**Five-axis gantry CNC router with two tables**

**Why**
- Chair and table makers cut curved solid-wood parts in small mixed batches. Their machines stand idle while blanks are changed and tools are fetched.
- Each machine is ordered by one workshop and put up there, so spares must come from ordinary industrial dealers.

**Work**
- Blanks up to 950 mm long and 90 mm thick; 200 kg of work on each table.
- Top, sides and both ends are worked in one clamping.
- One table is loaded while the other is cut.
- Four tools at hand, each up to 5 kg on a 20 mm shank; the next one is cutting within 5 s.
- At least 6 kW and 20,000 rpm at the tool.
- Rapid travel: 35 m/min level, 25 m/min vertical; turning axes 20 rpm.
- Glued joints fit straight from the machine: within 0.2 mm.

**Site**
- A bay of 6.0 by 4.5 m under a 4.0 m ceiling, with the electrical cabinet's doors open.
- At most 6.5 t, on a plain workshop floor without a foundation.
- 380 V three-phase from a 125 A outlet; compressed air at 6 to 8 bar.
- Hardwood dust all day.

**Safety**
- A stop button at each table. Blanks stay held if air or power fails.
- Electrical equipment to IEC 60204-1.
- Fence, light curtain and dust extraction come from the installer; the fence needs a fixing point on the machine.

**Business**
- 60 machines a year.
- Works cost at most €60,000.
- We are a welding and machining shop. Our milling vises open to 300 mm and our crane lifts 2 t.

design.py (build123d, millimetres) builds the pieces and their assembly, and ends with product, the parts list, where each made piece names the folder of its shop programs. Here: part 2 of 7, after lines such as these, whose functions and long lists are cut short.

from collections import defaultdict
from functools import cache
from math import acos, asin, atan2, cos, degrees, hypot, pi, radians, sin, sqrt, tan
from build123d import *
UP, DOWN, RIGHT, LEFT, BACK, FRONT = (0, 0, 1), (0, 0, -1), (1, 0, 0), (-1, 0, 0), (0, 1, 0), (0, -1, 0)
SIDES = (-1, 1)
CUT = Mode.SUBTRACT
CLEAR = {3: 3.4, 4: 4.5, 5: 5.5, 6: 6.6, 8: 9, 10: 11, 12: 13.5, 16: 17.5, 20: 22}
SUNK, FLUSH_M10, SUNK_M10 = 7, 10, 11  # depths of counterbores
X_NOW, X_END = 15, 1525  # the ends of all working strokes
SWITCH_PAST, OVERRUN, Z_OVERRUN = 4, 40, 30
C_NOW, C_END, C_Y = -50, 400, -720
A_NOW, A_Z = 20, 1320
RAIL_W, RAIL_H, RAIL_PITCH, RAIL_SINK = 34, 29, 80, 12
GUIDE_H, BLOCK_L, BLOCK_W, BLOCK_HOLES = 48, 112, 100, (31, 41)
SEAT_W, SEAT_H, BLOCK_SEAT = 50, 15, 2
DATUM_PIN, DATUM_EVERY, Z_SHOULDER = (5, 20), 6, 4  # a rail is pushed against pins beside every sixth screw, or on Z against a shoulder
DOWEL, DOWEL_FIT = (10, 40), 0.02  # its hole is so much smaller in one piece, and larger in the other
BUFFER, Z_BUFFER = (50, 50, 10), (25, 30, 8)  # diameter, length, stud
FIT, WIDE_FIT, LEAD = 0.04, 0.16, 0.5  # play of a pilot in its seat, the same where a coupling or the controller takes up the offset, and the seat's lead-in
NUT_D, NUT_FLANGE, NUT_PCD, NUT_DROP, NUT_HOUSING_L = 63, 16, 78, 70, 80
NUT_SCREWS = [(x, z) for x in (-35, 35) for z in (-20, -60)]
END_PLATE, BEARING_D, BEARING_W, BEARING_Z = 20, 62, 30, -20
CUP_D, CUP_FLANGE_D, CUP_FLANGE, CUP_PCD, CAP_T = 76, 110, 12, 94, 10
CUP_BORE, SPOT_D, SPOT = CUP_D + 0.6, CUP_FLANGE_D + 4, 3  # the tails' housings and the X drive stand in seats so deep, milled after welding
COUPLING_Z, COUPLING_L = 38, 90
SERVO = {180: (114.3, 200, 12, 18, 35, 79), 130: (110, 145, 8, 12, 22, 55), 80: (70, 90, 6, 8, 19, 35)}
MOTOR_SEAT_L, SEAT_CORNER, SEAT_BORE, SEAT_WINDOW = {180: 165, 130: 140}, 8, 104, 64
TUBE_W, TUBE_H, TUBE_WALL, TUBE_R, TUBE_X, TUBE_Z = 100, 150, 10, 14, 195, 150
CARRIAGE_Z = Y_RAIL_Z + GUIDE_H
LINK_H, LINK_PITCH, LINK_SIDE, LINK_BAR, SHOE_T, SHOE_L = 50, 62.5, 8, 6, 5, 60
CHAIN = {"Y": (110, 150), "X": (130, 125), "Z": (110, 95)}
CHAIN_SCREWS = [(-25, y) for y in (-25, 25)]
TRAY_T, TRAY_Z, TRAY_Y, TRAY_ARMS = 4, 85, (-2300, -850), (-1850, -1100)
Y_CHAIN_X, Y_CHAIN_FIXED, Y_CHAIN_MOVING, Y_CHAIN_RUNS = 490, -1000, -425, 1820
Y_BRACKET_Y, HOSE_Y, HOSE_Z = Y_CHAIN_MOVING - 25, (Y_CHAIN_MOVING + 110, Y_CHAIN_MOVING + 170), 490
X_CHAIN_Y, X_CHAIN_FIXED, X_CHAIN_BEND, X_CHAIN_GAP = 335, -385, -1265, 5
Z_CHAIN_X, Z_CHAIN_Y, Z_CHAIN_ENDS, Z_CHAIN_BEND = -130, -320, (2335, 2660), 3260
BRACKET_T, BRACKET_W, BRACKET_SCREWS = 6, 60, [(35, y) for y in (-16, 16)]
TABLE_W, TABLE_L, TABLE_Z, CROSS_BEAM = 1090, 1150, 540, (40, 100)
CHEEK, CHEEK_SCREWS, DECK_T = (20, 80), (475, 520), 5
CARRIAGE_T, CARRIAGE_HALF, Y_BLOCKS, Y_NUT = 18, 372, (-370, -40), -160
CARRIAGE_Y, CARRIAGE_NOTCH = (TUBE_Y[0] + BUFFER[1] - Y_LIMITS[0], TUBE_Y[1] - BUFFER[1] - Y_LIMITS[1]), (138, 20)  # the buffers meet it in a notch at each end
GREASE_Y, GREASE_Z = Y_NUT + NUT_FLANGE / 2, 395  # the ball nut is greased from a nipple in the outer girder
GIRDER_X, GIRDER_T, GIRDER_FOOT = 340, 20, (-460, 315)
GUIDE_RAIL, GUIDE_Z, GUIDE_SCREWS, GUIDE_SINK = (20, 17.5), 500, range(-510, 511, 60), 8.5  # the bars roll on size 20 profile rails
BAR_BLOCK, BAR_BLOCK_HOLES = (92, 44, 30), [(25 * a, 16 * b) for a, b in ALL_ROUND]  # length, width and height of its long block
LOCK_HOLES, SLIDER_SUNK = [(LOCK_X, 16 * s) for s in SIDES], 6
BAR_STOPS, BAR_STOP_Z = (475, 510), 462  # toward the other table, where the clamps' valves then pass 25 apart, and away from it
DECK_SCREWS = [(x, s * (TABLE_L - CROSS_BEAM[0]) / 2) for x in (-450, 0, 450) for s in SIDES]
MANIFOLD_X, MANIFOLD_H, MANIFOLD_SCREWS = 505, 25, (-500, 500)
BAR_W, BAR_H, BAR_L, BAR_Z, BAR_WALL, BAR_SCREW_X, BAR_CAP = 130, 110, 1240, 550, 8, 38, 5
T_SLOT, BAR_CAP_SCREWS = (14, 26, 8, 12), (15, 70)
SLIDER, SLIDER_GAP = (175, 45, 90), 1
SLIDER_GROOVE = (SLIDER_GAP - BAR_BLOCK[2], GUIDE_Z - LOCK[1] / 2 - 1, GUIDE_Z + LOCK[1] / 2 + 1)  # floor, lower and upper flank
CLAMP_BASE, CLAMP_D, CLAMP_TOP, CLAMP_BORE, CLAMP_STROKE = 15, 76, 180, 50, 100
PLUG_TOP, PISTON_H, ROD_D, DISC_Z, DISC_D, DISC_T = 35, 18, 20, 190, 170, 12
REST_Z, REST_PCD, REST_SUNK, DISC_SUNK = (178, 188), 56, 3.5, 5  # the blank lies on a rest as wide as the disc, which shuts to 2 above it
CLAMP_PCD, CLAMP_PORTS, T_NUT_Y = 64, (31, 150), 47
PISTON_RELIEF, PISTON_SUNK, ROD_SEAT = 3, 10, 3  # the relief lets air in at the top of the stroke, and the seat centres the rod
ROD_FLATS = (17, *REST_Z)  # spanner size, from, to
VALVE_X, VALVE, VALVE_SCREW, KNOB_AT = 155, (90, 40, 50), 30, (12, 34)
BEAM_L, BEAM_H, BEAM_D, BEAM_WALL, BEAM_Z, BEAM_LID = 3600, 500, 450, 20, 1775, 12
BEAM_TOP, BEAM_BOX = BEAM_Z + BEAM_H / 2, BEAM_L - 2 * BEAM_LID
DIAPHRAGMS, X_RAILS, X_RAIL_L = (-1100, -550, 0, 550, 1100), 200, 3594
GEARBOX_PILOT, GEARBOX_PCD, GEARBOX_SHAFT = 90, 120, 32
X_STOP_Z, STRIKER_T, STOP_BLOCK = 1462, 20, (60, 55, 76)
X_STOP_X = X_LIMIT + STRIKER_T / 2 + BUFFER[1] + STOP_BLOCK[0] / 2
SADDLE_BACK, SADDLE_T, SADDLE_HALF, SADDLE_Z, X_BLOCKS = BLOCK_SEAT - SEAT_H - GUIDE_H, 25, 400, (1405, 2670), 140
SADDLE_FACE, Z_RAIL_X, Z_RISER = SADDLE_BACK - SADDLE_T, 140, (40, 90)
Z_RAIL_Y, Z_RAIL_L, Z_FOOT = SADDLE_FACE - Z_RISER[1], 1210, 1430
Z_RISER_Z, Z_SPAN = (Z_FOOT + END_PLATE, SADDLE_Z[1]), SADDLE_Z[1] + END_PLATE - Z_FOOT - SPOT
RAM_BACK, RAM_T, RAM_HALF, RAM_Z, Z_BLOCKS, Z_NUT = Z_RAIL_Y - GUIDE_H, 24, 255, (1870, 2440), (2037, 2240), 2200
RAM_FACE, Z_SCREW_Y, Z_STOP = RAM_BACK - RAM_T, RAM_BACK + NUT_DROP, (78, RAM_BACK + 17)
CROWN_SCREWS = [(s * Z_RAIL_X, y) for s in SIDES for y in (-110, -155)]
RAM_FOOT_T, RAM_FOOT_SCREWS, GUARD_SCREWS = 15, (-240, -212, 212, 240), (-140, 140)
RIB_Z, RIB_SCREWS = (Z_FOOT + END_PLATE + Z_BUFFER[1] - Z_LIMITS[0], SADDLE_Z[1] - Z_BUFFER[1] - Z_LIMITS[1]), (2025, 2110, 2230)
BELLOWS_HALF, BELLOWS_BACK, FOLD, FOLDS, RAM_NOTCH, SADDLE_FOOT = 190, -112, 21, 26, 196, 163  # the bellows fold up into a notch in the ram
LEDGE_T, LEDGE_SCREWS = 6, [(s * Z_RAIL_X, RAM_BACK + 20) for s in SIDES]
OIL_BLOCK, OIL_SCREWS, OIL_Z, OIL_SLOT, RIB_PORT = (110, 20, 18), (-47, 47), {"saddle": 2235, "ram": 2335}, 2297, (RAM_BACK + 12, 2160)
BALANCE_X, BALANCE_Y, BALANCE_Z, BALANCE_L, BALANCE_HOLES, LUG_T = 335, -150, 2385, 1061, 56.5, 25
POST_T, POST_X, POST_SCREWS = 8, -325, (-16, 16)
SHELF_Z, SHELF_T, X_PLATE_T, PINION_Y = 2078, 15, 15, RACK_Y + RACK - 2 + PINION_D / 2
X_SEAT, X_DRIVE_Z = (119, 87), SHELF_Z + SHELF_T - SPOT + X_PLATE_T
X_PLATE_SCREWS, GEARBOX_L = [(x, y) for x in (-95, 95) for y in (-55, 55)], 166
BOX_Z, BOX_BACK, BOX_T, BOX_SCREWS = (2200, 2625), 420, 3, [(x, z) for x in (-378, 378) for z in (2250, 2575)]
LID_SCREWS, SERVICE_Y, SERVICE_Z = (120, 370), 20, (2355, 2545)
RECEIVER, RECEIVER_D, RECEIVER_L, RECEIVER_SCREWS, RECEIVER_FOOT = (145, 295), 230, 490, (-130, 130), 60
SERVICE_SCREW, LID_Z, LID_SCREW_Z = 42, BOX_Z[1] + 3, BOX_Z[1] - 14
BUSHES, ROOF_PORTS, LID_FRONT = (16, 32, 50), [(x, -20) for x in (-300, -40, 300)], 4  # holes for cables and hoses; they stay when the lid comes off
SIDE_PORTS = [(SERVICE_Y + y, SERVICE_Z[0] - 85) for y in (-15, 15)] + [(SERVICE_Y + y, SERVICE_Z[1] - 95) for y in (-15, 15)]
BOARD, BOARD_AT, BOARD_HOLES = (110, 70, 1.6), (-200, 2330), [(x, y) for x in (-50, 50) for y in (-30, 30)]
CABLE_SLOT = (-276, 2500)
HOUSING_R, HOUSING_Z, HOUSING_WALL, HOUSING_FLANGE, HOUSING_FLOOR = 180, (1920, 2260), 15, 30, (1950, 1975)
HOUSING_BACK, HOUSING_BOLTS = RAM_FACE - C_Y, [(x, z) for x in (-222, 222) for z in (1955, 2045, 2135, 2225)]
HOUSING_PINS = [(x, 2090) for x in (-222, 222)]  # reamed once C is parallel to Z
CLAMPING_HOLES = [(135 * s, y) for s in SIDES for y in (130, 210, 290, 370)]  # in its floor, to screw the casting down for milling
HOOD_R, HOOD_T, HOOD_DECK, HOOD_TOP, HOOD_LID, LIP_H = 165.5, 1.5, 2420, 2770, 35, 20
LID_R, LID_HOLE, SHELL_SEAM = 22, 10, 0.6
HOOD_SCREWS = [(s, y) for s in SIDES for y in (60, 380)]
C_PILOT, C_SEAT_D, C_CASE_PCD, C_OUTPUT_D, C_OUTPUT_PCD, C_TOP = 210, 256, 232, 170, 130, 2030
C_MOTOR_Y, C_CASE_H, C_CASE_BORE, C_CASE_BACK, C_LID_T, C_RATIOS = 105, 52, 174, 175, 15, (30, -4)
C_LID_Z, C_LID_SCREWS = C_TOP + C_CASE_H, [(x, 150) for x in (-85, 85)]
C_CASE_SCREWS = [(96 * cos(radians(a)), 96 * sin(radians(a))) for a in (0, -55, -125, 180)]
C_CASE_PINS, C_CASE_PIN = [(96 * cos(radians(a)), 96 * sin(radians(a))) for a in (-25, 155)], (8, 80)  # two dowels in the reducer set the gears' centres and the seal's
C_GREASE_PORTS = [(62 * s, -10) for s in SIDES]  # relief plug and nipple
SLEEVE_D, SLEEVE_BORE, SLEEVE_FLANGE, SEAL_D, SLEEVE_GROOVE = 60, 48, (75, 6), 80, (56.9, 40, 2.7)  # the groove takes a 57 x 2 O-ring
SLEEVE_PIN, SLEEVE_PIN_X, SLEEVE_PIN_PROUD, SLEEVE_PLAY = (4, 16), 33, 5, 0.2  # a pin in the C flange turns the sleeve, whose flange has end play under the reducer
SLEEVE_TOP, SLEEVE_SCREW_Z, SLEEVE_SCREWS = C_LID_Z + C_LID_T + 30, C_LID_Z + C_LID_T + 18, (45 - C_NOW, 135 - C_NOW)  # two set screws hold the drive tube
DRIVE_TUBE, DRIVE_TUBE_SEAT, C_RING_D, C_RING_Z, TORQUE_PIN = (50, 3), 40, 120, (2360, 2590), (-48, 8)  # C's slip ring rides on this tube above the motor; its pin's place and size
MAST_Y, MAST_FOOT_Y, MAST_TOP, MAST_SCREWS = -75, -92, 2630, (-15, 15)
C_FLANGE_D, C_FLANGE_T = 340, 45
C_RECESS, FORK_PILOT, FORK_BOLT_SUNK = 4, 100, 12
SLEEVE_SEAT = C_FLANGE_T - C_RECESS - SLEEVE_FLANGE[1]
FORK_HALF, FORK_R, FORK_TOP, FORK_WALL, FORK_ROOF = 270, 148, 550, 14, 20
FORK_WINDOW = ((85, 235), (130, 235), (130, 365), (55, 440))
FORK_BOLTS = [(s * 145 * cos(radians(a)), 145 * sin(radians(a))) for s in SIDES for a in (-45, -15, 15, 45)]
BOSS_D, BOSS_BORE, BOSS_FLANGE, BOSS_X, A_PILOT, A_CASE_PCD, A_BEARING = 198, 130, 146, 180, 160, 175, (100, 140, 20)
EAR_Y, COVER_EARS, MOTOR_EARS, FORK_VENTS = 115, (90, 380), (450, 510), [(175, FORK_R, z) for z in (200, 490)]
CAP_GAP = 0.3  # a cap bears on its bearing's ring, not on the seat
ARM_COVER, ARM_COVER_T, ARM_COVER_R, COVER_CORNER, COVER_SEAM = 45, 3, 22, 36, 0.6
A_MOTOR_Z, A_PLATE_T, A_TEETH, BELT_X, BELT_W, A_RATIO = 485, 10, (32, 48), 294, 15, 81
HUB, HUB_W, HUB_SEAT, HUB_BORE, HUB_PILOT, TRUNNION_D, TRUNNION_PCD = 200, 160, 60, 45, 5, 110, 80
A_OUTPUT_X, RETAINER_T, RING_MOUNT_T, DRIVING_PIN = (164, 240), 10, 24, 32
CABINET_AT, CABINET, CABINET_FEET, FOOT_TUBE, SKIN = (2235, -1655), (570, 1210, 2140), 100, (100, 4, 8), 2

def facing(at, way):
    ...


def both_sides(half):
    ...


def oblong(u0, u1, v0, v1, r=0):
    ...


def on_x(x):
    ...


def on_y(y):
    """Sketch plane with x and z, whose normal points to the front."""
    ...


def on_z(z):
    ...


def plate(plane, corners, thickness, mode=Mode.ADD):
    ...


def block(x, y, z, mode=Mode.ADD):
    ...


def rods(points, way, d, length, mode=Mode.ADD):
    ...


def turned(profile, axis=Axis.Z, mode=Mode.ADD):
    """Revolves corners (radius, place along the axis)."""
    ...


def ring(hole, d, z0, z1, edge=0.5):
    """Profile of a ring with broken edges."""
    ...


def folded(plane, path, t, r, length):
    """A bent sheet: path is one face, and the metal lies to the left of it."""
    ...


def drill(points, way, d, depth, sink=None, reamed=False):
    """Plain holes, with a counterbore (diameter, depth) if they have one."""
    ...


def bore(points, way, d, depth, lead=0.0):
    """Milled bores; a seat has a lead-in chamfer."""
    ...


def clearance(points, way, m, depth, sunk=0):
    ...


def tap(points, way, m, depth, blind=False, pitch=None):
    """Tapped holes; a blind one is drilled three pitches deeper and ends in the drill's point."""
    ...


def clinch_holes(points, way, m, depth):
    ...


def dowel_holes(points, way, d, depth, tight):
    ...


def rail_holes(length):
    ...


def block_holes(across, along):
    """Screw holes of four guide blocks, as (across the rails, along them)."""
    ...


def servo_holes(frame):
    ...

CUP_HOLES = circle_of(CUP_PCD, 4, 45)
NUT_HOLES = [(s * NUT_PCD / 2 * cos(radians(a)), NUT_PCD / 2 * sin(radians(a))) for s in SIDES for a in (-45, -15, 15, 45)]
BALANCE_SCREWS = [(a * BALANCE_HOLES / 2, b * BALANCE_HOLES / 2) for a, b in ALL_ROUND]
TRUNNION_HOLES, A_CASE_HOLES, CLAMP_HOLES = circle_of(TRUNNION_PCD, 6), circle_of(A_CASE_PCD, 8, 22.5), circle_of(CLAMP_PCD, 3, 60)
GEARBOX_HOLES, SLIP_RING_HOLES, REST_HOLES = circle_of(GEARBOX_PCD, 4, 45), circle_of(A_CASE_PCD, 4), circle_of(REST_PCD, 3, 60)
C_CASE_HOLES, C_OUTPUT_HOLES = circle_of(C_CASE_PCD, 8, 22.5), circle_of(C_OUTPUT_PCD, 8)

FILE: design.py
def make_bearing_cap():
    low, under, top, edge = BEARING_Z + BEARING_W, CUP_FLANGE + CAP_GAP, CUP_FLANGE + CAP_T, CUP_FLANGE_D / 2 - 0.5
    with BuildPart() as p:
        turned([(26, low), (BEARING_D / 2 - 0.6, low), (BEARING_D / 2 - 0.1, low + 0.5), (BEARING_D / 2 - 0.1, under), (edge, under), (edge, top - 1), (edge - 1, top), (26, top)])
        clearance([(x, y, top) for x, y in CUP_HOLES], DOWN, 8, top - under)
    return p.part


def seat_window(frame):
    """The window through which the coupling's screws are reached."""
    return oblong(-SEAT_WINDOW / 2, SEAT_WINDOW / 2, COUPLING_Z, MOTOR_SEAT_L[frame] - 25, 12)


def motor_seat(frame):
    pilot, _, m, *_ = SERVO[frame]
    length = MOTOR_SEAT_L[frame]
    with BuildPart() as p:
        plate(on_z(0), oblong(-frame / 2, frame / 2, -frame / 2, frame / 2, SEAT_CORNER), length)
        for z, way, d, depth in ((0, UP, CUP_FLANGE_D, 32), (length, DOWN, pilot, 10)):
            bore([(0, 0, z)], way, d + WIDE_FIT, depth, LEAD)
            bore([(0, 0, z)], way, SEAT_BORE, length / 2)
        plate(on_x(0), seat_window(frame), frame, CUT)
        tap([(x, y, 0) for x, y in servo_holes(frame)], UP, m, 2 * m + 5, blind=True)
        tap([(x, y, length) for x, y in servo_holes(frame)], DOWN, m, 2 * m + 5, blind=True)
    return p.part


def make_y_motor_seat():
    return motor_seat(180)


def make_z_motor_seat():
    return motor_seat(130)


def make_nut_housing():
    with BuildPart() as p:
        block((-50, 50), (-50, NUT_DROP), (-NUT_HOUSING_L, 0))
        bore([(0, 0, 0)], DOWN, NUT_D + FIT, NUT_HOUSING_L / 2, LEAD)
        bore([(0, 0, -NUT_HOUSING_L)], UP, NUT_D + 1, NUT_HOUSING_L / 2)
        tap([(x, y, 0) for x, y in NUT_HOLES], DOWN, 8, 17, blind=True)
        tap([(x, NUT_DROP, z) for x, z in NUT_SCREWS], FRONT, 10, 20, blind=True)
    return p.part


# Tables, with y from their middle
def make_carriage():
    (front, rear), (half, deep) = CARRIAGE_Y, CARRIAGE_NOTCH
    with BuildPart() as p:
        plate(on_z(-CARRIAGE_T), both_sides([(half, front), (half, front - deep, 3), (CARRIAGE_HALF, front - deep, 10), (CARRIAGE_HALF, rear + deep, 10), (half, rear + deep, 3), (half, rear)]), CARRIAGE_T)
        clearance([(x, y, 0) for x, y in block_holes(TUBE_X, Y_BLOCKS) + [(x, Y_NUT + z) for x, z in NUT_SCREWS]], DOWN, 10, CARRIAGE_T)
        rods([(0, GREASE_Y, 0)], DOWN, 20, CARRIAGE_T, CUT)  # way for the grease line
    return p.part


def make_girder():
    low, step, end = CARRIAGE_Z + CARRIAGE_T, TABLE_Z - CROSS_BEAM[1], TABLE_L / 2
    with BuildPart() as p:
        plate(on_x(-GIRDER_T / 2), [(-end, step), (-end, step - 30), (GIRDER_FOOT[0], low), (GIRDER_FOOT[1], low), (end, step - 25), (end, step), (end - CROSS_BEAM[0], step),
                                    (end - CROSS_BEAM[0], TABLE_Z), (CROSS_BEAM[0] - end, TABLE_Z), (CROSS_BEAM[0] - end, step)], GIRDER_T)
        rods([(-GIRDER_T / 2, HOSE_Y[1], HOSE_Z)], RIGHT, BUSHES[2], GIRDER_T, CUT)  # air hose
        tap([(-GIRDER_T / 2, Y_BRACKET_Y + y, Y_BRACKET_Z + z) for z, y in BRACKET_SCREWS], RIGHT, 6, GIRDER_T)
        tap([(-GIRDER_T / 2, GREASE_Y, GREASE_Z)], RIGHT, 6, GIRDER_T)
    return p.part


Y_BRACKET_Z = TRAY_Z + LINK_H + 2 * CHAIN["Y"][1] + SHOE_T + 1
CROSS_L = TABLE_W - 2 * CHEEK[0]


def make_cross_beam():
    t, h = CROSS_BEAM
    with BuildPart() as p:
        block((-CROSS_L / 2, CROSS_L / 2), (-t / 2, t / 2), (TABLE_Z - h, TABLE_Z))
        tap([(x, -t / 2, GUIDE_Z) for x in GUIDE_SCREWS], BACK, 5, 13, blind=True)
        tap([(s * x, -t / 2, BAR_STOP_Z) for s in SIDES for x in BAR_STOPS], BACK, 6, 12, blind=True)
        tap([(x, 0, TABLE_Z) for x, y in DECK_SCREWS if y < 0], DOWN, 6, 11, blind=True)
        for s in SIDES:
            tap([(s * CROSS_L / 2, 0, z) for z in CHEEK_SCREWS], (-s, 0, 0), 10, 19, blind=True)
    return p.part


def make_table_cheek():
    with BuildPart() as p:
        block((0, CHEEK[0]), (-TABLE_L / 2, TABLE_L / 2), (TABLE_Z - CHEEK[1], TABLE_Z))
        clearance([(CHEEK[0], s * (TABLE_L - CROSS_BEAM[0]) / 2, z) for s in SIDES for z in CHEEK_SCREWS], LEFT, 10, CHEEK[0], FLUSH_M10)
    return p.part


def make_table_deck():
    with BuildPart() as p:
        plate(on_z(0), oblong(-TABLE_W / 2, TABLE_W / 2, -TABLE_L / 2, TABLE_L / 2, 4), DECK_T)
        rods([(x, y, 0) for x, y in DECK_SCREWS], UP, CLEAR[6], DECK_T, CUT)
        rods([(s * MANIFOLD_X, y, 0) for s in SIDES for y in HOSE_Y], UP, 18, DECK_T, CUT)
        tap([(s * MANIFOLD_X, y, DECK_T) for s in SIDES for y in MANIFOLD_SCREWS], DOWN, 5, DECK_T)
    return p.part


def lever_room():
    """Where a slider's upper flange makes way for the rail clamp's lever."""
    return oblong(BAR_W / 2, SLIDER[0] / 2 + 20, SLIDER_GROOVE[2] - 11, BAR_Z + 20, 10)


def make_bar_slider():
    (w, t, h), (floor, _, upper) = SLIDER, SLIDER_GROOVE
    with BuildPart() as p:
        block((-w / 2, w / 2), (-t, 0), (BAR_Z - h, BAR_Z))
        block((-w / 2, w / 2), (floor, 0), SLIDER_GROOVE[1:], CUT)
        plate(on_y(0), lever_room(), -floor, CUT)
        clearance([(x, -t, GUIDE_Z + z) for x, z in BAR_BLOCK_HOLES + LOCK_HOLES], BACK, 5, t + floor, SLIDER_SUNK)
        tap([(s * BAR_SCREW_X, -t / 2, BAR_Z) for s in SIDES], DOWN, 8, BAR_Z - upper)
    return p.part


BAR_SCREW_Y = TABLE_L / 2 + SLIDER_GAP + SLIDER[1] / 2


def bar_section():
    """The extrusion's outline with its T-slot, and its two hollows."""
    mouth, wide, lip, deep = T_SLOT
    edge, floor = BAR_W / 2 - BAR_WALL, BAR_H - lip - deep
    hollow = ((6, BAR_WALL), (edge, BAR_WALL), (edge, BAR_H - BAR_WALL), (wide / 2 + BAR_WALL, BAR_H - BAR_WALL), (wide / 2 + BAR_WALL, floor - BAR_WALL), (6, floor - BAR_WALL))
    rim = both_sides([(BAR_W / 2, 0, 3), (BAR_W / 2, BAR_H, 3), (mouth / 2, BAR_H, 1), (mouth / 2, BAR_H - lip, 1), (wide / 2, BAR_H - lip, 1), (wide / 2, floor, 1)])
    return rim, [[(s * x, z, 4) for x, z in hollow] for s in SIDES]


def make_clamp_bar():
    rim, hollows = bar_section()
    with BuildPart() as p:
        plate(on_y(BAR_L / 2), rim, BAR_L)
        for s, hollow in zip(SIDES, hollows):
            plate(on_y(BAR_L / 2), hollow, BAR_L, CUT)
            tap([(0, s * BAR_L / 2, z) for z in BAR_CAP_SCREWS], (0, -s, 0), 5, 13, blind=True)
        clearance([(a * BAR_SCREW_X, b * BAR_SCREW_Y, 0) for a in SIDES for b in SIDES], UP, 8, BAR_WALL)
        drill([(a * BAR_SCREW_X, b * BAR_SCREW_Y, BAR_H) for a in SIDES for b in SIDES], DOWN, 16, BAR_WALL)
    return p.part


def make_bar_cap():
    with BuildPart() as p:
        plate(on_y(0), oblong(-BAR_W / 2, BAR_W / 2, 0, BAR_H, 3), BAR_CAP)
        rods([(0, 0, z) for z in BAR_CAP_SCREWS], FRONT, CLEAR[5], BAR_CAP, CUT)
    return p.part


# Post clamps, with z from the top of their bar
CLAMP_CEILING = PLUG_TOP + PISTON_H + CLAMP_STROKE


def make_clamp_base():
    with BuildPart() as p:
        plate(on_z(0), [(-60, -60, 6), (60, -60, 6), (60, -22, 10), (VALVE_X + 45, -22, 6), (VALVE_X + 45, 22, 6), (60, 22, 10), (60, 60, 6), (-60, 60, 6)], CLAMP_BASE)
        clearance([(x, y, 0) for x, y in CLAMP_HOLES], UP, 6, CLAMP_BASE, SUNK)
        clearance([(0, s * T_NUT_Y, CLAMP_BASE) for s in SIDES], DOWN, 8, CLAMP_BASE)
        tap([(VALVE_X + s * VALVE_SCREW, 0, CLAMP_BASE) for s in SIDES], DOWN, 5, CLAMP_BASE)
    return p.part


def make_clamp_body():
    r, wall, low = CLAMP_D / 2, CLAMP_BORE / 2, CLAMP_BASE
    with BuildPart() as p:
        turned([(wall + 2, low), (r - 0.5, low), (r, low + 0.5), (r, CLAMP_TOP - 1), (r - 1, CLAMP_TOP), (13, CLAMP_TOP), (12.5, CLAMP_TOP - 0.5), (12.5, CLAMP_TOP - 24), (10.5, CLAMP_TOP - 24),
                (10.5, CLAMP_CEILING), (wall, CLAMP_CEILING), (wall, low + 5), (wall + 0.7, low + 3), (wall + 2, low + 3)])
        tap([(x, y, low) for x, y in CLAMP_HOLES], UP, 6, 14, blind=True)
        tap([(r, 0, z) for z in CLAMP_PORTS], LEFT, 5, r - wall + 1)
        tap([(x, y, CLAMP_TOP) for x, y in REST_HOLES], DOWN, 5, 10, blind=True)
    return p.part


def sealed(z0, z1):
    """The rim of a plug or piston, with the groove for a 45 x 3 O-ring."""
    r, mid = CLAMP_BORE / 2 - 0.05, (z0 + z1) / 2
    return [(r, z0), (r, mid - 2), (22.5, mid - 2), (22.5, mid + 2), (r, mid + 2), (r, z1)]


def make_clamp_plug():
    low = CLAMP_BASE
    with BuildPart() as p:
        turned([(0, low), (26.8, low), (26.8, low + 3), *sealed(low + 3, low + 12), (24.4, low + 12.5), (15, low + 12.5), (15, PLUG_TOP), (0, PLUG_TOP)])
    return p.part


def make_clamp_piston():
    low, top = PLUG_TOP, PLUG_TOP + PISTON_H
    step = top - PISTON_RELIEF
    with BuildPart() as p:
        turned([(7.5, low), (24.4, low), *sealed(low + 0.5, step - 0.5), (24.4, step), (22, step), (22, top), (ROD_D / 2, top), (ROD_D / 2, top - ROD_SEAT),
                (4.5, top - ROD_SEAT), (4.5, low + PISTON_SUNK), (7.5, low + PISTON_SUNK)])
    return p.part


def make_clamp_rod():
    low = PLUG_TOP + PISTON_H - ROD_SEAT
    with BuildPart() as p:
        turned(ring(0, ROD_D - 0.05, low, DISC_Z, 1))
        for s in SIDES:
            block((-ROD_D, ROD_D), (s * ROD_FLATS[0] / 2, s * ROD_D), ROD_FLATS[1:], CUT)
        tap([(0, 0, low)], UP, 8, 16, blind=True)
        tap([(0, 0, DISC_Z)], DOWN, 8, 16, blind=True)
    return p.part


def make_clamp_disc():
    r, top = DISC_D / 2, DISC_Z + DISC_T
    with BuildPart() as p:
        turned([(4.5, DISC_Z), (r - 1, DISC_Z), (r, DISC_Z + 1), (r, top - 2), (r - 2, top), (7.5, top), (7.5, top - DISC_SUNK), (4.5, top - DISC_SUNK)])
    return p.part


def make_clamp_rest():
    r, (low, top), seat, hole = DISC_D / 2, REST_Z, (CLAMP_D + WIDE_FIT) / 2, ROD_D / 2 + 1
    with BuildPart() as p:
        turned([(seat, low), (r - 1, low), (r, low + 1), (r, top - 0.5), (r - 0.5, top), (hole, top), (hole, CLAMP_TOP), (seat, CLAMP_TOP)])
        clearance([(x, y, top) for x, y in REST_HOLES], DOWN, 5, top - CLAMP_TOP, REST_SUNK)
    return p.part


def chain_bracket(reach, width, holes):
    """An angle: its short leg stands on x = 0, its long leg lies on z = 0."""
    with BuildPart() as p:
        folded(on_y(width / 2), [(0, 50), (0, 0), (reach, 0)], BRACKET_T, 6, width)
        rods([(0, y, z) for z, y in BRACKET_SCREWS], RIGHT, CLEAR[6], BRACKET_T, CUT)
        tap([(x, y, BRACKET_T) for x, y in holes], DOWN, 6, BRACKET_T)
    return p.part


def make_y_chain_bracket():
    middle = Y_CHAIN_X - GIRDER_X - GIRDER_T
    return chain_bracket(middle + 50, BRACKET_W, [(middle + y, 0) for _, y in CHAIN_SCREWS])


def make_x_chain_bracket():
    return chain_bracket(70, 100, [(X_CHAIN_GAP - x, y) for x, y in CHAIN_SCREWS])


def make_z_chain_bracket():
    middle = RAM_FACE - Z_CHAIN_Y
    return chain_bracket(middle + 50, BRACKET_W, [(middle + y, 0) for _, y in CHAIN_SCREWS])


# Saddle and ram, with x from their middle
X_BLOCK_HOLES = [(x, BEAM_Z + z) for z, x in block_holes(X_RAILS, (-X_BLOCKS, X_BLOCKS))]
X_SWITCH_X, X_SWITCH_Z = X_STOP_X - STOP_BLOCK[0] / 2 - X_END - SWITCH_PAST, X_STOP_Z + 30  # they pass over the stop blocks


def block_seat(side):
    """The pocket in the saddle's back for the two blocks of one X rail."""
    x, z = X_BLOCKS + BLOCK_L / 2 + 4, BEAM_Z + side * X_RAILS
    return oblong(-x, x, z - BLOCK_W / 2 - 2, z + BLOCK_W / 2 + 2, 10)


def make_saddle_plate():
    with BuildPart() as p:
        plate(on_y(SADDLE_BACK), oblong(-SADDLE_HALF, SADDLE_HALF, *SADDLE_Z, 6), SADDLE_T)
        for s in SIDES:
            plate(on_y(SADDLE_BACK), block_seat(s), BLOCK_SEAT, CUT)  # milled after welding
        plate(on_y(SADDLE_BACK), oblong(CABLE_SLOT[0] - 19, CABLE_SLOT[0] + 19, CABLE_SLOT[1] - 65, CABLE_SLOT[1] + 65, 15), SADDLE_T, CUT)
        plate(on_y(SADDLE_BACK), oblong(-60, 60, 2440, 2595, 30), SADDLE_T, CUT)  # way for the switches' leads
        clearance([(x, SADDLE_FACE, z) for x, z in X_BLOCK_HOLES], BACK, 10, SADDLE_T, SUNK_M10)
        tap([(s * X_SWITCH_X, SADDLE_FACE, X_SWITCH_Z) for s in SIDES], BACK, 12, SADDLE_T, pitch=1)
        tap([(x, SADDLE_BACK, z) for x, z in BOX_SCREWS], FRONT, 6, 13, blind=True)
        tap([(x, SADDLE_BACK, OIL_Z["saddle"]) for x in OIL_SCREWS], FRONT, 5, 11, blind=True)
        tap([(BOARD_AT[0] + x, SADDLE_BACK, BOARD_AT[1] + z) for x, z in BOARD_HOLES], FRONT, 3, 8, blind=True)
    return p.part


def make_z_rail_seat():
    (w, d), (z0, z1) = Z_RISER, Z_RISER_Z
    with BuildPart() as p:
        block((-w / 2, w / 2), (Z_RAIL_Y, SADDLE_FACE), (z0, z1))
        block((-w / 2, -RAIL_W / 2), (Z_RAIL_Y - Z_SHOULDER, Z_RAIL_Y), (z0, z1))
        tap([(0, Z_RAIL_Y, (z0 + z1) / 2 + z) for z in rail_holes(Z_RAIL_L)], BACK, 8, 16, blind=True)
        tap([(0, y, z1) for x, y in CROWN_SCREWS if x > 0], DOWN, 10, 19, blind=True)
    return p.part


def z_end_plate(z, half, back):
    plate(on_z(z), oblong(-half, half, RAM_BACK + 3, back, 4), END_PLATE)
    rods([(0, Z_SCREW_Y, z)], UP, CUP_BORE, END_PLATE, CUT)
    tap([(x, Z_SCREW_Y + y, z) for x, y in CUP_HOLES], UP, 8, END_PLATE)
    tap([(s * Z_STOP[0], Z_STOP[1], z) for s in SIDES], UP, Z_BUFFER[2], END_PLATE)


def make_saddle_foot():
    with BuildPart() as p:
        z_end_plate(Z_FOOT, SADDLE_FOOT, SADDLE_FACE)
        rods([(0, Z_SCREW_Y, Z_FOOT)], UP, SPOT_D, SPOT, CUT)
        tap([(x, y, Z_FOOT) for x, y in LEDGE_SCREWS], UP, 6, END_PLATE)
    return p.part


def make_saddle_crown():
    z = SADDLE_Z[1]
    with BuildPart() as p:
        z_end_plate(z, RAM_HALF - 10, SADDLE_BACK)
        clearance([(x, Z_SCREW_Y + y, z) for x, y in servo_holes(130)], UP, 8, END_PLATE)
        clearance([(x, y, z + END_PLATE) for x, y in CROWN_SCREWS], DOWN, 10, END_PLATE)
    return p.part


def make_striker():
    with BuildPart() as p:
        plate(on_x(-STRIKER_T / 2), [(SADDLE_BACK, X_STOP_Z - 45), (-6, X_STOP_Z - 26), (-6, X_STOP_Z + 26), (SADDLE_BACK, X_STOP_Z + 45)], STRIKER_T)
    return p.part


def make_cylinder_lug():
    front = RAM_FACE + POST_T
    with BuildPart() as p:
        plate(on_z(BALANCE_Z - LUG_T), oblong(-55, 55, front, SADDLE_FACE, 4), LUG_T)
        rods([(0, BALANCE_Y, BALANCE_Z)], DOWN, 46, LUG_T, CUT)
        clearance([(x, BALANCE_Y + y, BALANCE_Z - LUG_T) for x, y in BALANCE_SCREWS], UP, 8, LUG_T)
        tap([(POST_X + BALANCE_X + x, front, BALANCE_Z - LUG_T / 2) for x in POST_SCREWS], BACK, 8, 15, blind=True)
    return p.part


Z_SHOE_X = Z_CHAIN_X - 2 * CHAIN["Z"][1] - LINK_H / 2 - 1 - SHOE_T - BRACKET_T  # the back of the fixed bracket


def make_chain_post():
    with BuildPart() as p:
        plate(on_y(RAM_FACE + POST_T), oblong(POST_X - 35, POST_X + 30, BALANCE_Z - LUG_T, Z_CHAIN_ENDS[1] + 60, 4), POST_T)
        rods([(POST_X + x, RAM_FACE, BALANCE_Z - LUG_T / 2) for x in POST_SCREWS], BACK, CLEAR[8], POST_T, CUT)
        tap([(Z_SHOE_X + x, RAM_FACE, Z_CHAIN_ENDS[1] + 25 + z) for x, z in BRACKET_SCREWS], BACK, 6, POST_T)
    return p.part


def x_drive_seat():
    """The pocket in the shelf for the X motor plate, with room to set the mesh."""
    x, y = X_SEAT
    return oblong(-x, x, PINION_Y - y, PINION_Y + y, 10)


def make_motor_shelf():
    with BuildPart() as p:
        plate(on_z(SHELF_Z), both_sides([(35, SADDLE_BACK + 20, 5), (35, SADDLE_BACK), (160, SADDLE_BACK), (160, 170, 20)]), SHELF_T)  # the oil lines pass the notch
        plate(on_z(SHELF_Z + SHELF_T - SPOT), x_drive_seat(), SPOT, CUT)
        rods([(0, PINION_Y, SHELF_Z)], UP, GEARBOX_PCD + 22, SHELF_T, CUT)
        tap([(x, PINION_Y + y, SHELF_Z) for x, y in X_PLATE_SCREWS], UP, 10, SHELF_T - SPOT)
    return p.part


def make_shelf_gusset():
    low = SHELF_Z + SHELF_T
    with BuildPart() as p:
        plate(on_x(-6), [(SADDLE_BACK, low), (140, low), (140, low + 15), (SADDLE_BACK + 30, low + 72), (SADDLE_BACK, low + 72)], 12)
    return p.part


def make_x_motor_plate():
    with BuildPart() as p:
        plate(on_z(0), oblong(-115, 115, -80, 80, 10), X_PLATE_T)
        bore([(0, 0, X_PLATE_T)], DOWN, GEARBOX_PILOT + FIT, X_PLATE_T, LEAD)
        with BuildSketch():
            with Locations(*X_PLATE_SCREWS):
                SlotCenterToCenter(6, CLEAR[10], rotation=90)  # these set the pinion's mesh
        extrude(amount=X_PLATE_T, mode=CUT)
        clearance([(x, y, X_PLATE_T) for x, y in GEARBOX_HOLES], DOWN, 10, X_PLATE_T)
    return p.part


def make_drive_housing():
    wall = [(-SADDLE_HALF + 42, SADDLE_BACK), (-SADDLE_HALF, SADDLE_BACK), (-SADDLE_HALF, BOX_BACK)]
    with BuildPart() as p:
        folded(on_z(BOX_Z[0]), both_sides(wall)[::-1], BOX_T, 4, BOX_Z[1] - BOX_Z[0])
        plate(on_x(-SADDLE_HALF), oblong(X_CHAIN_Y - 60, X_CHAIN_Y + 60, X_CHAIN_TOP - 47, X_CHAIN_TOP - 3, 8), BOX_T, CUT)
        rods([(-SADDLE_HALF, y, z) for y, z in SIDE_PORTS], RIGHT, BUSHES[0], BOX_T, CUT)
        drill([(x, SADDLE_BACK, z) for x, z in BOX_SCREWS], BACK, CLEAR[6], BOX_T)
        clinch_holes([(-SADDLE_HALF, X_CHAIN_Y + y, X_CHAIN_TOP + z) for z, y in BRACKET_SCREWS], RIGHT, 6, BOX_T)
        clinch_holes([(-SADDLE_HALF, SERVICE_Y + s * SERVICE_SCREW, z) for s in SIDES for z in SERVICE_Z], RIGHT, 5, BOX_T)
        for s in SIDES:
            clinch_holes([(s * SADDLE_HALF, y, LID_SCREW_Z) for y in LID_SCREWS], (-s, 0, 0), 5, BOX_T)
    return p.part


X_CHAIN_TOP = BEAM_TOP + TRAY_T + SHOE_T + 1 + LINK_H + 2 * CHAIN["X"][1]


def make_drive_housing_floor():
    x, y = SADDLE_HALF - BOX_T, BOX_BACK - BOX_T
    with BuildPart() as p:
        plate(on_z(BOX_Z[0]), both_sides([(80, 145, 10), (80, SADDLE_BACK + BOX_T), (x, SADDLE_BACK + BOX_T, 4), (x, y, 4)]), BOX_T)
        rods([(RECEIVER[0] + u, RECEIVER[1] + s * RECEIVER_FOOT, BOX_Z[0]) for u in RECEIVER_SCREWS for s in SIDES], UP, CLEAR[6], BOX_T, CUT)
    return p.part


def make_drive_housing_roof():
    x, y, z = SADDLE_HALF - BOX_T, SADDLE_BACK + BOX_T, BOX_Z[1] - BOX_T
    with BuildPart() as p:
        plate(on_z(z), both_sides([(x, y, 4), (x, LID_FRONT + 4)]), BOX_T)
        rods([(*port, z) for port in ROOF_PORTS], UP, BUSHES[1], BOX_T, CUT)
    return p.part


def make_drive_housing_lid():
    with BuildPart() as p:
        folded(on_y(BOX_BACK), both_sides([(-SADDLE_HALF, LID_Z - 30), (-SADDLE_HALF, LID_Z)]), SKIN, 2.5, BOX_BACK - LID_FRONT)
        for s in SIDES:
            drill([(s * (SADDLE_HALF + 2), y, LID_SCREW_Z) for y in LID_SCREWS], (-s, 0, 0), CLEAR[5], 2)
    return p.part


def make_switch_board():
    with BuildPart() as p:
        plate(on_z(0), oblong(-BOARD[0] / 2, BOARD[0] / 2, -BOARD[1] / 2, BOARD[1] / 2), BOARD[2])
        rods([(x, y, 0) for x, y in BOARD_HOLES], UP, 3.2, BOARD[2], CUT)
    return p.part


Z_BRACKET_X = Z_CHAIN_X + LINK_H / 2 + BRACKET_T  # the back of the moving bracket
RAM_SCREWS = block_holes(Z_RAIL_X, Z_BLOCKS) + [(x, Z_NUT + z) for x, z in NUT_SCREWS]
RIB_HOLES = [(s * Z_STOP[0], z) for s in SIDES for z in RIB_SCREWS]


def make_ram_plate():
    with BuildPart() as p:
        plate(on_y(RAM_BACK), both_sides([(RAM_NOTCH, RIB_Z[0], 5), (RAM_NOTCH, RAM_Z[0]), (RAM_HALF, RAM_Z[0]), (RAM_HALF, 2285, 4), (225, 2285, 4), (225, RAM_Z[1], 4)]), RAM_T)
        plate(on_y(RAM_BACK), oblong(-38, 38, OIL_SLOT - 15, OIL_SLOT + 15, 12), RAM_T, CUT)
        tap([(x, RAM_FACE, OIL_Z["ram"]) for x in OIL_SCREWS], BACK, 5, 11, blind=True)
        clearance([(x, RAM_FACE, z) for x, z in RAM_SCREWS + RIB_HOLES], BACK, 10, RAM_T, SUNK_M10)
        dowel_holes([(x, RAM_FACE, z) for x, z in HOUSING_PINS], BACK, DOWEL[0], RAM_T, True)
        tap([(x, RAM_FACE, z) for x, z in HOUSING_BOLTS], BACK, 12, RAM_T)
        tap([(Z_BRACKET_X - x, RAM_FACE, Z_CHAIN_ENDS[0] + 25 + z) for x, z in BRACKET_SCREWS], BACK, 6, 13, blind=True)
        tap([(x, RAM_BACK - RAM_T / 2, RAM_Z[0]) for x in RAM_FOOT_SCREWS], UP, 10, 24, blind=True)
        tap([(x, RAM_BACK - RAM_T / 2, RAM_Z[1]) for x in GUARD_SCREWS], DOWN, 6, 13, blind=True)
    return p.part

def make_ram_rib():
    with BuildPart() as p:
        block((-10, 10), (RAM_BACK, RAM_BACK + 32), RIB_Z)
        drill([(-10, *RIB_PORT)], RIGHT, 14, 20)  # way for the oil lines
        tap([(0, RAM_BACK, z) for z in RIB_SCREWS], BACK, 10, 20, blind=True)
    return p.part


def make_ram_foot():
    with BuildPart() as p:
        plate(on_z(RAM_Z[0] - RAM_FOOT_T), both_sides([(RAM_HALF + 20, RAM_FACE - 35, 20), (BALANCE_X + 32, BALANCE_Y - 40, 20), (BALANCE_X + 32, BALANCE_Y + 32, 10), (RAM_NOTCH, BALANCE_Y + 32, 10), (RAM_NOTCH, RAM_FACE - 4, 4)]), RAM_FOOT_T)
        clearance([(x, RAM_BACK - RAM_T / 2, RAM_Z[0] - RAM_FOOT_T) for x in RAM_FOOT_SCREWS], UP, 10, RAM_FOOT_T, FLUSH_M10)
        clearance([(s * BALANCE_X, BALANCE_Y, RAM_Z[0]) for s in SIDES], DOWN, 16, RAM_FOOT_T)
    return p.part


def make_ram_guard():
    with BuildPart() as p:
        folded(on_x(-225), [(RAM_BACK + 1, RAM_Z[1] + 215), (RAM_BACK + 1, RAM_Z[1]), (RAM_FACE, RAM_Z[1])][::-1], 2, 2.5, 450)
        drill([(x, RAM_BACK - RAM_T / 2, RAM_Z[1]) for x in GUARD_SCREWS], UP, CLEAR[6], 2)
    return p.part


def make_bellows_ledge():
    with BuildPart() as p:
        plate(on_z(SADDLE_Z[0] - LEDGE_T), both_sides([(BELLOWS_HALF + 2, RAM_FACE, 4), (BELLOWS_HALF + 2, BELLOWS_BACK + 7, 4), (110, BELLOWS_BACK + 7, 4), (110, RAM_BACK + 2, 6)]), LEDGE_T)
        rods([(x, y, SADDLE_Z[0]) for x, y in LEDGE_SCREWS], DOWN, CLEAR[6], LEDGE_T, CUT)
    return p.part


# C axis, about its centre line
def d_shape(r, back, lean=0):
    """Round in front, with straight sides that lean out by so many degrees toward the back."""
    a = radians(lean)
    start, end = (r * cos(a), -r * sin(a)), (r * cos(a) + (back + r * sin(a)) * tan(a), back)
    with BuildSketch() as s:
        with BuildLine():
            ThreePointArc(start, (0, -r), (-start[0], start[1]))
            Polyline((-start[0], start[1]), (-end[0], back), end, start)
        make_face()
    return s.sketch


def c_housing_skin(z0, z1, back):
    with BuildPart() as p:
        extrude(on_z(z0) * d_shape(HOUSING_R, back, 1), amount=z1 - z0, dir=UP)
        plate(on_z(z0), both_sides([(HOUSING_R, HOUSING_BACK - HOUSING_FLANGE), (RAM_HALF - 0.6, HOUSING_BACK - HOUSING_FLANGE, 4), (RAM_HALF, back)]), z1 - z0)
    return p.part


def c_housing_room(z0, z1):
    """What the core leaves free above and below the floor."""
    inner, back = HOUSING_R - HOUSING_WALL, HOUSING_BACK - 22
    with BuildPart() as p:
        for low, high, r in ((z0, HOUSING_FLOOR[0], inner), (HOUSING_FLOOR[1], HOUSING_Z[1] - 18, inner), (HOUSING_Z[1] - 18, z1, HOOD_R - 14)):
            shape = d_shape(r, back, 1 if r == inner else 0)
            extrude(on_z(low) * shape.face().fillet_2d(20, shape.vertices().group_by(Axis.Y)[-1]), amount=high - low, dir=UP)
            if r == inner:
                fillet([e for e in p.edges(Select.LAST).filter_by(Plane.XY) if e.center().Z > z0 + 1], 5)
        plate(on_z(HOUSING_FLOOR[0]), oblong(-110, 110, 200, 390, 40), HOUSING_FLOOR[1] - HOUSING_FLOOR[0])  # air for the motor
    return p.part


def make_c_housing():
    z0, z1 = HOUSING_Z
    with BuildPart() as p:
        add(c_housing_skin(z0, z1, HOUSING_BACK))
        extrude(on_z(z1) * d_shape(HOOD_R, HOUSING_BACK), amount=LIP_H, dir=UP)
        add(c_housing_room(z0, z1 + LIP_H), mode=CUT)
        bore([(0, 0, HOUSING_FLOOR[0])], UP, C_PILOT + FIT, HOUSING_FLOOR[1] - HOUSING_FLOOR[0], LEAD)
        clearance([(x, y, HOUSING_FLOOR[1]) for x, y in C_CASE_HOLES], DOWN, 10, HOUSING_FLOOR[1] - HOUSING_FLOOR[0])
        clearance([(x, y, HOUSING_FLOOR[1]) for x, y in CLAMPING_HOLES], DOWN, 6, HOUSING_FLOOR[1] - HOUSING_FLOOR[0])
        clearance([(x, HOUSING_BACK, z) for x, z in HOUSING_BOLTS], FRONT, 12, HOUSING_FLANGE)
        dowel_holes([(x, HOUSING_BACK, z) for x, z in HOUSING_PINS], FRONT, DOWEL[0], HOUSING_FLANGE, False)
        for s, y in HOOD_SCREWS:
            tap([(s * HOOD_R, y, z1 + LIP_H / 2)], (-s, 0, 0), 5, 14)
    return p.part


def make_c_flange():
    r, top, seat = C_FLANGE_D / 2, C_FLANGE_T, C_FLANGE_T - C_RECESS
    pilot, output, sleeve = (FORK_PILOT - WIDE_FIT) / 2, C_OUTPUT_D / 2 + 0.02, SLEEVE_FLANGE[0] / 2 + 0.1
    with BuildPart() as p:
        turned([(SLEEVE_BORE / 2 + 3, -4), (pilot - 0.5, -4), (pilot, -3.5), (pilot, 0), (r - 1, 0), (r, 1), (r, top - 1), (r - 1, top), (output + 0.5, top), (output, top - 0.5), (output, seat),
                (sleeve, seat), (sleeve, SLEEVE_SEAT), (SLEEVE_BORE / 2, SLEEVE_SEAT), (SLEEVE_BORE / 2, -1)])
        clearance([(x, y, 0) for x, y in C_OUTPUT_HOLES], UP, 10, seat, SUNK_M10)
        clearance([(x, y, top) for x, y in FORK_BOLTS], DOWN, 10, top, FORK_BOLT_SUNK)
        dowel_holes([(SLEEVE_PIN_X, 0, SLEEVE_SEAT)], DOWN, SLEEVE_PIN[0], SLEEVE_SEAT + 4, True)
    return p.part


SLEEVE_Z = A_Z + FORK_TOP + SLEEVE_SEAT
SLEEVE_L = SLEEVE_TOP - SLEEVE_Z
SLEEVE_SCREW_SEATS = [Location(facing(Vector(SLEEVE_D / 2, 0, SLEEVE_SCREW_Z - SLEEVE_Z).rotate(Axis.Z, a), Vector(RIGHT).rotate(Axis.Z, a))) for a in SLEEVE_SCREWS]


def make_cable_sleeve():
    r, inside, flange, t, (floor, z, w) = SLEEVE_D / 2, SLEEVE_BORE / 2, SLEEVE_FLANGE[0], SLEEVE_FLANGE[1] - SLEEVE_PLAY, SLEEVE_GROOVE
    seat = (DRIVE_TUBE[0] + WIDE_FIT) / 2
    groove = [(r, z - w / 2), (floor / 2, z - w / 2), (floor / 2, z + w / 2), (r, z + w / 2)]
    with BuildPart() as p:
        turned([(inside + 1, 0), (flange / 2 - 1, 0), (flange / 2 - 0.5, 0.5), (flange / 2 - 0.5, t), (r, t), *groove, (r, SLEEVE_L - 3), (r - 1, SLEEVE_L),
                (seat + LEAD, SLEEVE_L), (seat, SLEEVE_L - LEAD), (seat, SLEEVE_L - DRIVE_TUBE_SEAT), (inside, SLEEVE_L - DRIVE_TUBE_SEAT), (inside, 1)])
        clearance([(SLEEVE_PIN_X, 0, 0)], UP, SLEEVE_PIN[0], t)
        for place in SLEEVE_SCREW_SEATS:
            tap([place.position], tuple(-Plane(place).z_dir), 5, r - seat + 1)
    return p.part


def make_drive_tube():
    d, wall = DRIVE_TUBE
    with BuildPart() as p:
        turned(oblong(d / 2 - wall, d / 2, SLEEVE_TOP - DRIVE_TUBE_SEAT, C_RING_Z[0]))
    return p.part


def make_c_gear_case():
    with BuildPart() as p:
        extrude(d_shape(C_PILOT / 2, C_CASE_BACK), amount=C_CASE_H, dir=UP)
        bore([(0, 0, C_CASE_H)], DOWN, C_CASE_BORE, C_CASE_H)
        bore([(0, C_MOTOR_Y, C_CASE_H)], DOWN, 60, C_CASE_H - 6)
        clearance([(x, y, C_CASE_H) for x, y in C_CASE_SCREWS], DOWN, 6, C_CASE_H)
        dowel_holes([(x, y, C_CASE_H) for x, y in C_CASE_PINS], DOWN, C_CASE_PIN[0], C_CASE_H, False)
        tap([(x, y, C_CASE_H) for x, y in C_LID_SCREWS], DOWN, 6, 18, blind=True)
    return p.part


def make_c_motor_plate():
    with BuildPart() as p:
        extrude(d_shape(C_PILOT / 2, C_CASE_BACK), amount=C_LID_T, dir=UP)
        bore([(0, 0, 0)], UP, SEAL_D, 8, LEAD)
        bore([(0, 0, 0)], UP, SLEEVE_D + 3, C_LID_T)
        bore([(0, C_MOTOR_Y, C_LID_T)], DOWN, SERVO[130][0] + FIT, 6, LEAD)
        bore([(0, C_MOTOR_Y, C_LID_T)], DOWN, 46, C_LID_T)
        clearance([(x, y, C_LID_T) for x, y in C_CASE_SCREWS + C_LID_SCREWS], DOWN, 6, C_LID_T)
        tap([(x, C_MOTOR_Y + y, C_LID_T) for x, y in servo_holes(130)], DOWN, 8, C_LID_T)
        tap([(x, MAST_FOOT_Y, C_LID_T) for x in MAST_SCREWS] + [(x, y, C_LID_T) for x, y in C_GREASE_PORTS], DOWN, 6, C_LID_T)
        dowel_holes([(x, y, C_LID_T) for x, y in C_CASE_PINS], DOWN, C_CASE_PIN[0], C_LID_T, False)
    return p.part


def make_cable_mast():
    low = C_LID_Z + C_LID_T
    with BuildPart() as p:
        folded(on_x(-35), [(45, MAST_TOP), (MAST_Y, MAST_TOP), (MAST_Y, low + 4), (MAST_Y - 28, low + 4)], 4, 5, 70)
        rods([(0, 0, MAST_TOP)], DOWN, 50.4, 4, CUT)
        rods([(0, TORQUE_PIN[0], MAST_TOP)], DOWN, TORQUE_PIN[1] + 1, 4, CUT)
        drill([(x, MAST_FOOT_Y, low) for x in MAST_SCREWS], UP, CLEAR[6], 4)
    return p.part


HOOD_BACK = HOUSING_BACK - 2


def make_hood_skirt():
    with BuildPart() as p:
        extrude(on_z(HOUSING_Z[1]) * (d_shape(HOOD_R + HOOD_T, HOOD_BACK) - d_shape(HOOD_R, HOOD_BACK)), amount=HOOD_DECK - HOUSING_Z[1], dir=UP)
        rods([(-200, y, HOUSING_Z[1] + LIP_H / 2) for s, y in HOOD_SCREWS if s > 0], RIGHT, CLEAR[5], 400, CUT)
    return p.part


def make_hood_deck():
    with BuildPart() as p:
        extrude(on_z(HOOD_DECK) * d_shape(HOOD_R + HOOD_T, HOOD_BACK), amount=HOOD_T, dir=UP)
        rods([(0, 0, HOOD_DECK)], UP, 2 * HOOD_R - 24, HOOD_T, CUT)
        plate(on_z(HOOD_DECK), oblong(Z_CHAIN_X - 29, Z_CHAIN_X + 36, Z_CHAIN_Y - C_Y - 62, HOOD_BACK + 20, 4), HOOD_T, CUT)
    return p.part


def make_hood_shell():
    with BuildPart() as p:
        with BuildSketch(on_z(HOOD_DECK + HOOD_T)):
            Circle(HOOD_R + HOOD_T)
            Circle(HOOD_R, mode=CUT)
            Rectangle(SHELL_SEAM, 200, align=(Align.CENTER, Align.MIN), mode=CUT)  # welded seam
        extrude(amount=HOOD_TOP - HOOD_LID - HOOD_DECK - HOOD_T)
    return p.part


def make_hood_lid():
    with BuildPart() as p:
        turned([(LID_HOLE / 2, 0), (HOOD_R + HOOD_T, 0, LID_R + HOOD_T), (HOOD_R + HOOD_T, HOOD_LID), (HOOD_R, HOOD_LID), (HOOD_R, HOOD_T, LID_R), (LID_HOLE / 2, HOOD_T)])
    return p.part


# Fork, with x along A and the drive on its +x side
def arm_shape(inset, top, radius=0):
    shape = d_shape(FORK_R - inset, top).face()
    return shape.fillet_2d(radius, shape.vertices().group_by(Axis.Y)[-1]) if radius else shape


def fork_window():
    half = [(FORK_WINDOW[0][0], -FORK_R - 10), *[(*c, 8) for c in FORK_WINDOW]]
    with BuildPart() as p:
        plate(on_y(FORK_R + 10), both_sides(half), 2 * FORK_R + 20)
    return p.part


def fork_room(reach):
    """The hollow of both arms and of the crown, less the bosses that stand in it."""
    (x0, z0), (x1, _), (_, z1), (x2, z2) = FORK_WINDOW
    w = FORK_WALL
    with BuildPart() as p:
        extrude(on_x(-reach) * arm_shape(w, FORK_TOP - FORK_ROOF, 10), amount=2 * reach, dir=RIGHT)
        plate(on_y(FORK_R), both_sides([(x0 + w, -FORK_R), (x0 + w, z0 - w, 6), (x1 + w, z0 - w, 20), (x1 + w, z1 + 0.4 * w, 20), (x2 + 0.4 * w, z2 + w, 20)]), 2 * FORK_R, CUT)
        fillet([e for e in p.edges() - p.edges().filter_by(Axis.X) - p.edges().filter_by(Axis.Y) if abs(e.center().X) < reach - 1], 5)
        for a in SIDES:
            tube, rim = BOSS_BORE / 2 + w, BOSS_D / 2
            turned([(0, x0), (rim, x0), (rim, x0 + w), (tube, x0 + w, 6), (tube, BOSS_FLANGE, 6), (rim, BOSS_FLANGE, 4), (rim, BOSS_X), (0, BOSS_X)], Axis((0, 0, 0), (a, 0, 0)), CUT)
            plate(on_y(FORK_R), oblong(*sorted((a * (BOSS_FLANGE - 6), a * (BOSS_X - 2))), -19, 19, 6), FORK_R - tube - 8, CUT)  # web through which the boss is fed
            for b in SIDES:
                for z in COVER_EARS + MOTOR_EARS[:1]:
                    plate(on_x(a * (FORK_HALF - 13) - 17), [(b * (EAR_Y - 13), z - 13, 12), (b * FORK_R, z - 13), (b * FORK_R, z + 13), (b * (EAR_Y - 13), z + 13, 12)], 34, CUT)
                plate(on_x(a * (FORK_HALF - 13) - 17), [(b * (EAR_Y - 13), MOTOR_EARS[1] - 13, 12), (b * FORK_R, MOTOR_EARS[1] - 13), (b * FORK_R, FORK_TOP), (b * (EAR_Y - 13), FORK_TOP)], 34, CUT)
        rods([(-BOSS_X, 0, 0)], RIGHT, BOSS_BORE, 2 * BOSS_X)
    return p.part


def make_fork():
    with BuildPart() as p:
        extrude(on_x(-FORK_HALF) * arm_shape(0, FORK_TOP), amount=2 * FORK_HALF, dir=RIGHT)
        add(fork_window(), mode=CUT)
        add(fork_room(FORK_HALF), mode=CUT)
        bore([(BOSS_X, 0, 0)], LEFT, A_PILOT + FIT, 20, LEAD)
        bore([(-BOSS_X, 0, 0)], RIGHT, A_BEARING[1] + 0.02, A_BEARING[2] + 2, LEAD)
        bore([(0, 0, FORK_TOP)], DOWN, FORK_PILOT, 5, LEAD)
        bore([(0, 0, FORK_TOP)], DOWN, 70, FORK_ROOF)
        tap([(x, y, FORK_TOP) for x, y in FORK_BOLTS], DOWN, 10, FORK_ROOF)
        tap([(BOSS_X, y, z) for y, z in A_CASE_HOLES], LEFT, 8, 23, blind=True)
        tap([(-BOSS_X, y, z) for y, z in SLIP_RING_HOLES], RIGHT, 6, 17, blind=True)
        tap([(FORK_HALF, s * EAR_Y, z) for s in SIDES for z in MOTOR_EARS], LEFT, 6, 17, blind=True)
        tap(FORK_VENTS, FRONT, 32, FORK_WALL, pitch=1.5)
        for a in SIDES:
            tap([(a * FORK_HALF, s * EAR_Y, z) for s in SIDES for z in COVER_EARS], (-a, 0, 0), 5, 13, blind=True)
    return p.part


def arm_cover_body(inset):
    """The cover's outside, or with an inset its inside: drafted 4 degrees, with a round edge."""
    r, h = ARM_COVER_R - inset, ARM_COVER - inset
    with BuildPart() as p:
        loft([on_z(z) * arm_shape(back, FORK_TOP - back, COVER_CORNER - back) for z, back in ((0, inset), (h, inset + h * tan(radians(4))))], ruled=True)
        fillet(p.edges().group_by(Axis.Z)[-1], r)
    return p.part


def make_arm_cover():
    with BuildPart() as p:
        add(arm_cover_body(0))
        add(arm_cover_body(ARM_COVER_T), mode=CUT)
        split(bisect_by=on_z(COVER_SEAM))
        drill([(s * EAR_Y, z, ARM_COVER) for s in SIDES for z in COVER_EARS], DOWN, CLEAR[5], ARM_COVER_T)
    return p.part


def make_a_motor_plate():
    with BuildPart() as p:
        plate(on_x(FORK_HALF), oblong(-EAR_Y - 14, EAR_Y + 14, MOTOR_EARS[0] - 20, MOTOR_EARS[1] + 22, 14), A_PLATE_T)
        bore([(FORK_HALF, 0, A_MOTOR_Z)], RIGHT, SERVO[80][0] + FIT, A_PLATE_T, LEAD)
        with BuildSketch(on_x(FORK_HALF)):
            with Locations(*[(s * EAR_Y, z) for s in SIDES for z in MOTOR_EARS]):
                SlotCenterToCenter(8, 7.2, rotation=90)  # these tension the belt
        extrude(amount=A_PLATE_T, mode=CUT)
        tap([(FORK_HALF, y, A_MOTOR_Z + z) for y, z in servo_holes(80)], RIGHT, 6, A_PLATE_T)
    return p.part


def trunnion_foot():
    """The end of a trunnion that is centred in the turret's hub."""
    face, pilot = HUB_W / 2, (HUB_SEAT - FIT) / 2
    return [(pilot - 0.5, face - HUB_PILOT + 1), (pilot, face - HUB_PILOT + 1.5), (pilot, face), (TRUNNION_D / 2 - 0.5, face), (TRUNNION_D / 2, face + 0.5)]


def make_drive_trunnion():
    r, end, low = TRUNNION_D / 2, A_OUTPUT_X[0], HUB_W / 2 - HUB_PILOT + 1
    with BuildPart() as p:
        turned([(HUB_BORE / 2, low), *trunnion_foot(), (r, end - 0.5), (r - 0.5, end), (29.98, end), (29.98, end + 3.5), (29.48, end + 4), (HUB_BORE / 2, end + 4)])
        clearance([(x, y, end) for x, y in TRUNNION_HOLES], DOWN, 10, end - HUB_W / 2)
    return p.part


def make_idle_trunnion():
    r, journal, shoulder, low = TRUNNION_D / 2, A_BEARING[0] / 2 + 0.005, BOSS_X - A_BEARING[2] - 1, HUB_W / 2 - HUB_PILOT + 1
    end = shoulder + A_BEARING[2] - CAP_GAP
    with BuildPart() as p:
        turned([(HUB_BORE / 2, low), *trunnion_foot(), (r, shoulder - 0.5), (r - 0.5, shoulder), (journal, shoulder), (journal, end - 1), (journal - 0.5, end), (HUB_BORE / 2, end)])
        clearance([(x, y, end) for x, y in TRUNNION_HOLES], DOWN, 8, end - HUB_W / 2)
    return p.part


def make_retaining_cap():
    low = BOSS_X - 1
    with BuildPart() as p:
        turned(ring(HUB_BORE, TRUNNION_D, low, low + RETAINER_T))
        clearance([(x, y, low + RETAINER_T) for x, y in TRUNNION_HOLES], DOWN, 8, RETAINER_T)
        drill([(0, DRIVING_PIN, low + RETAINER_T)], DOWN, 5.98, RETAINER_T, reamed=True)
    return p.part


def make_slip_ring_mount():
    with BuildPart() as p:
        turned(ring(130, 190, BOSS_X, BOSS_X + RING_MOUNT_T, 1))
        clearance([(x, y, BOSS_X + RING_MOUNT_T) for x, y in SLIP_RING_HOLES], DOWN, 6, RING_MOUNT_T)
    return p.part
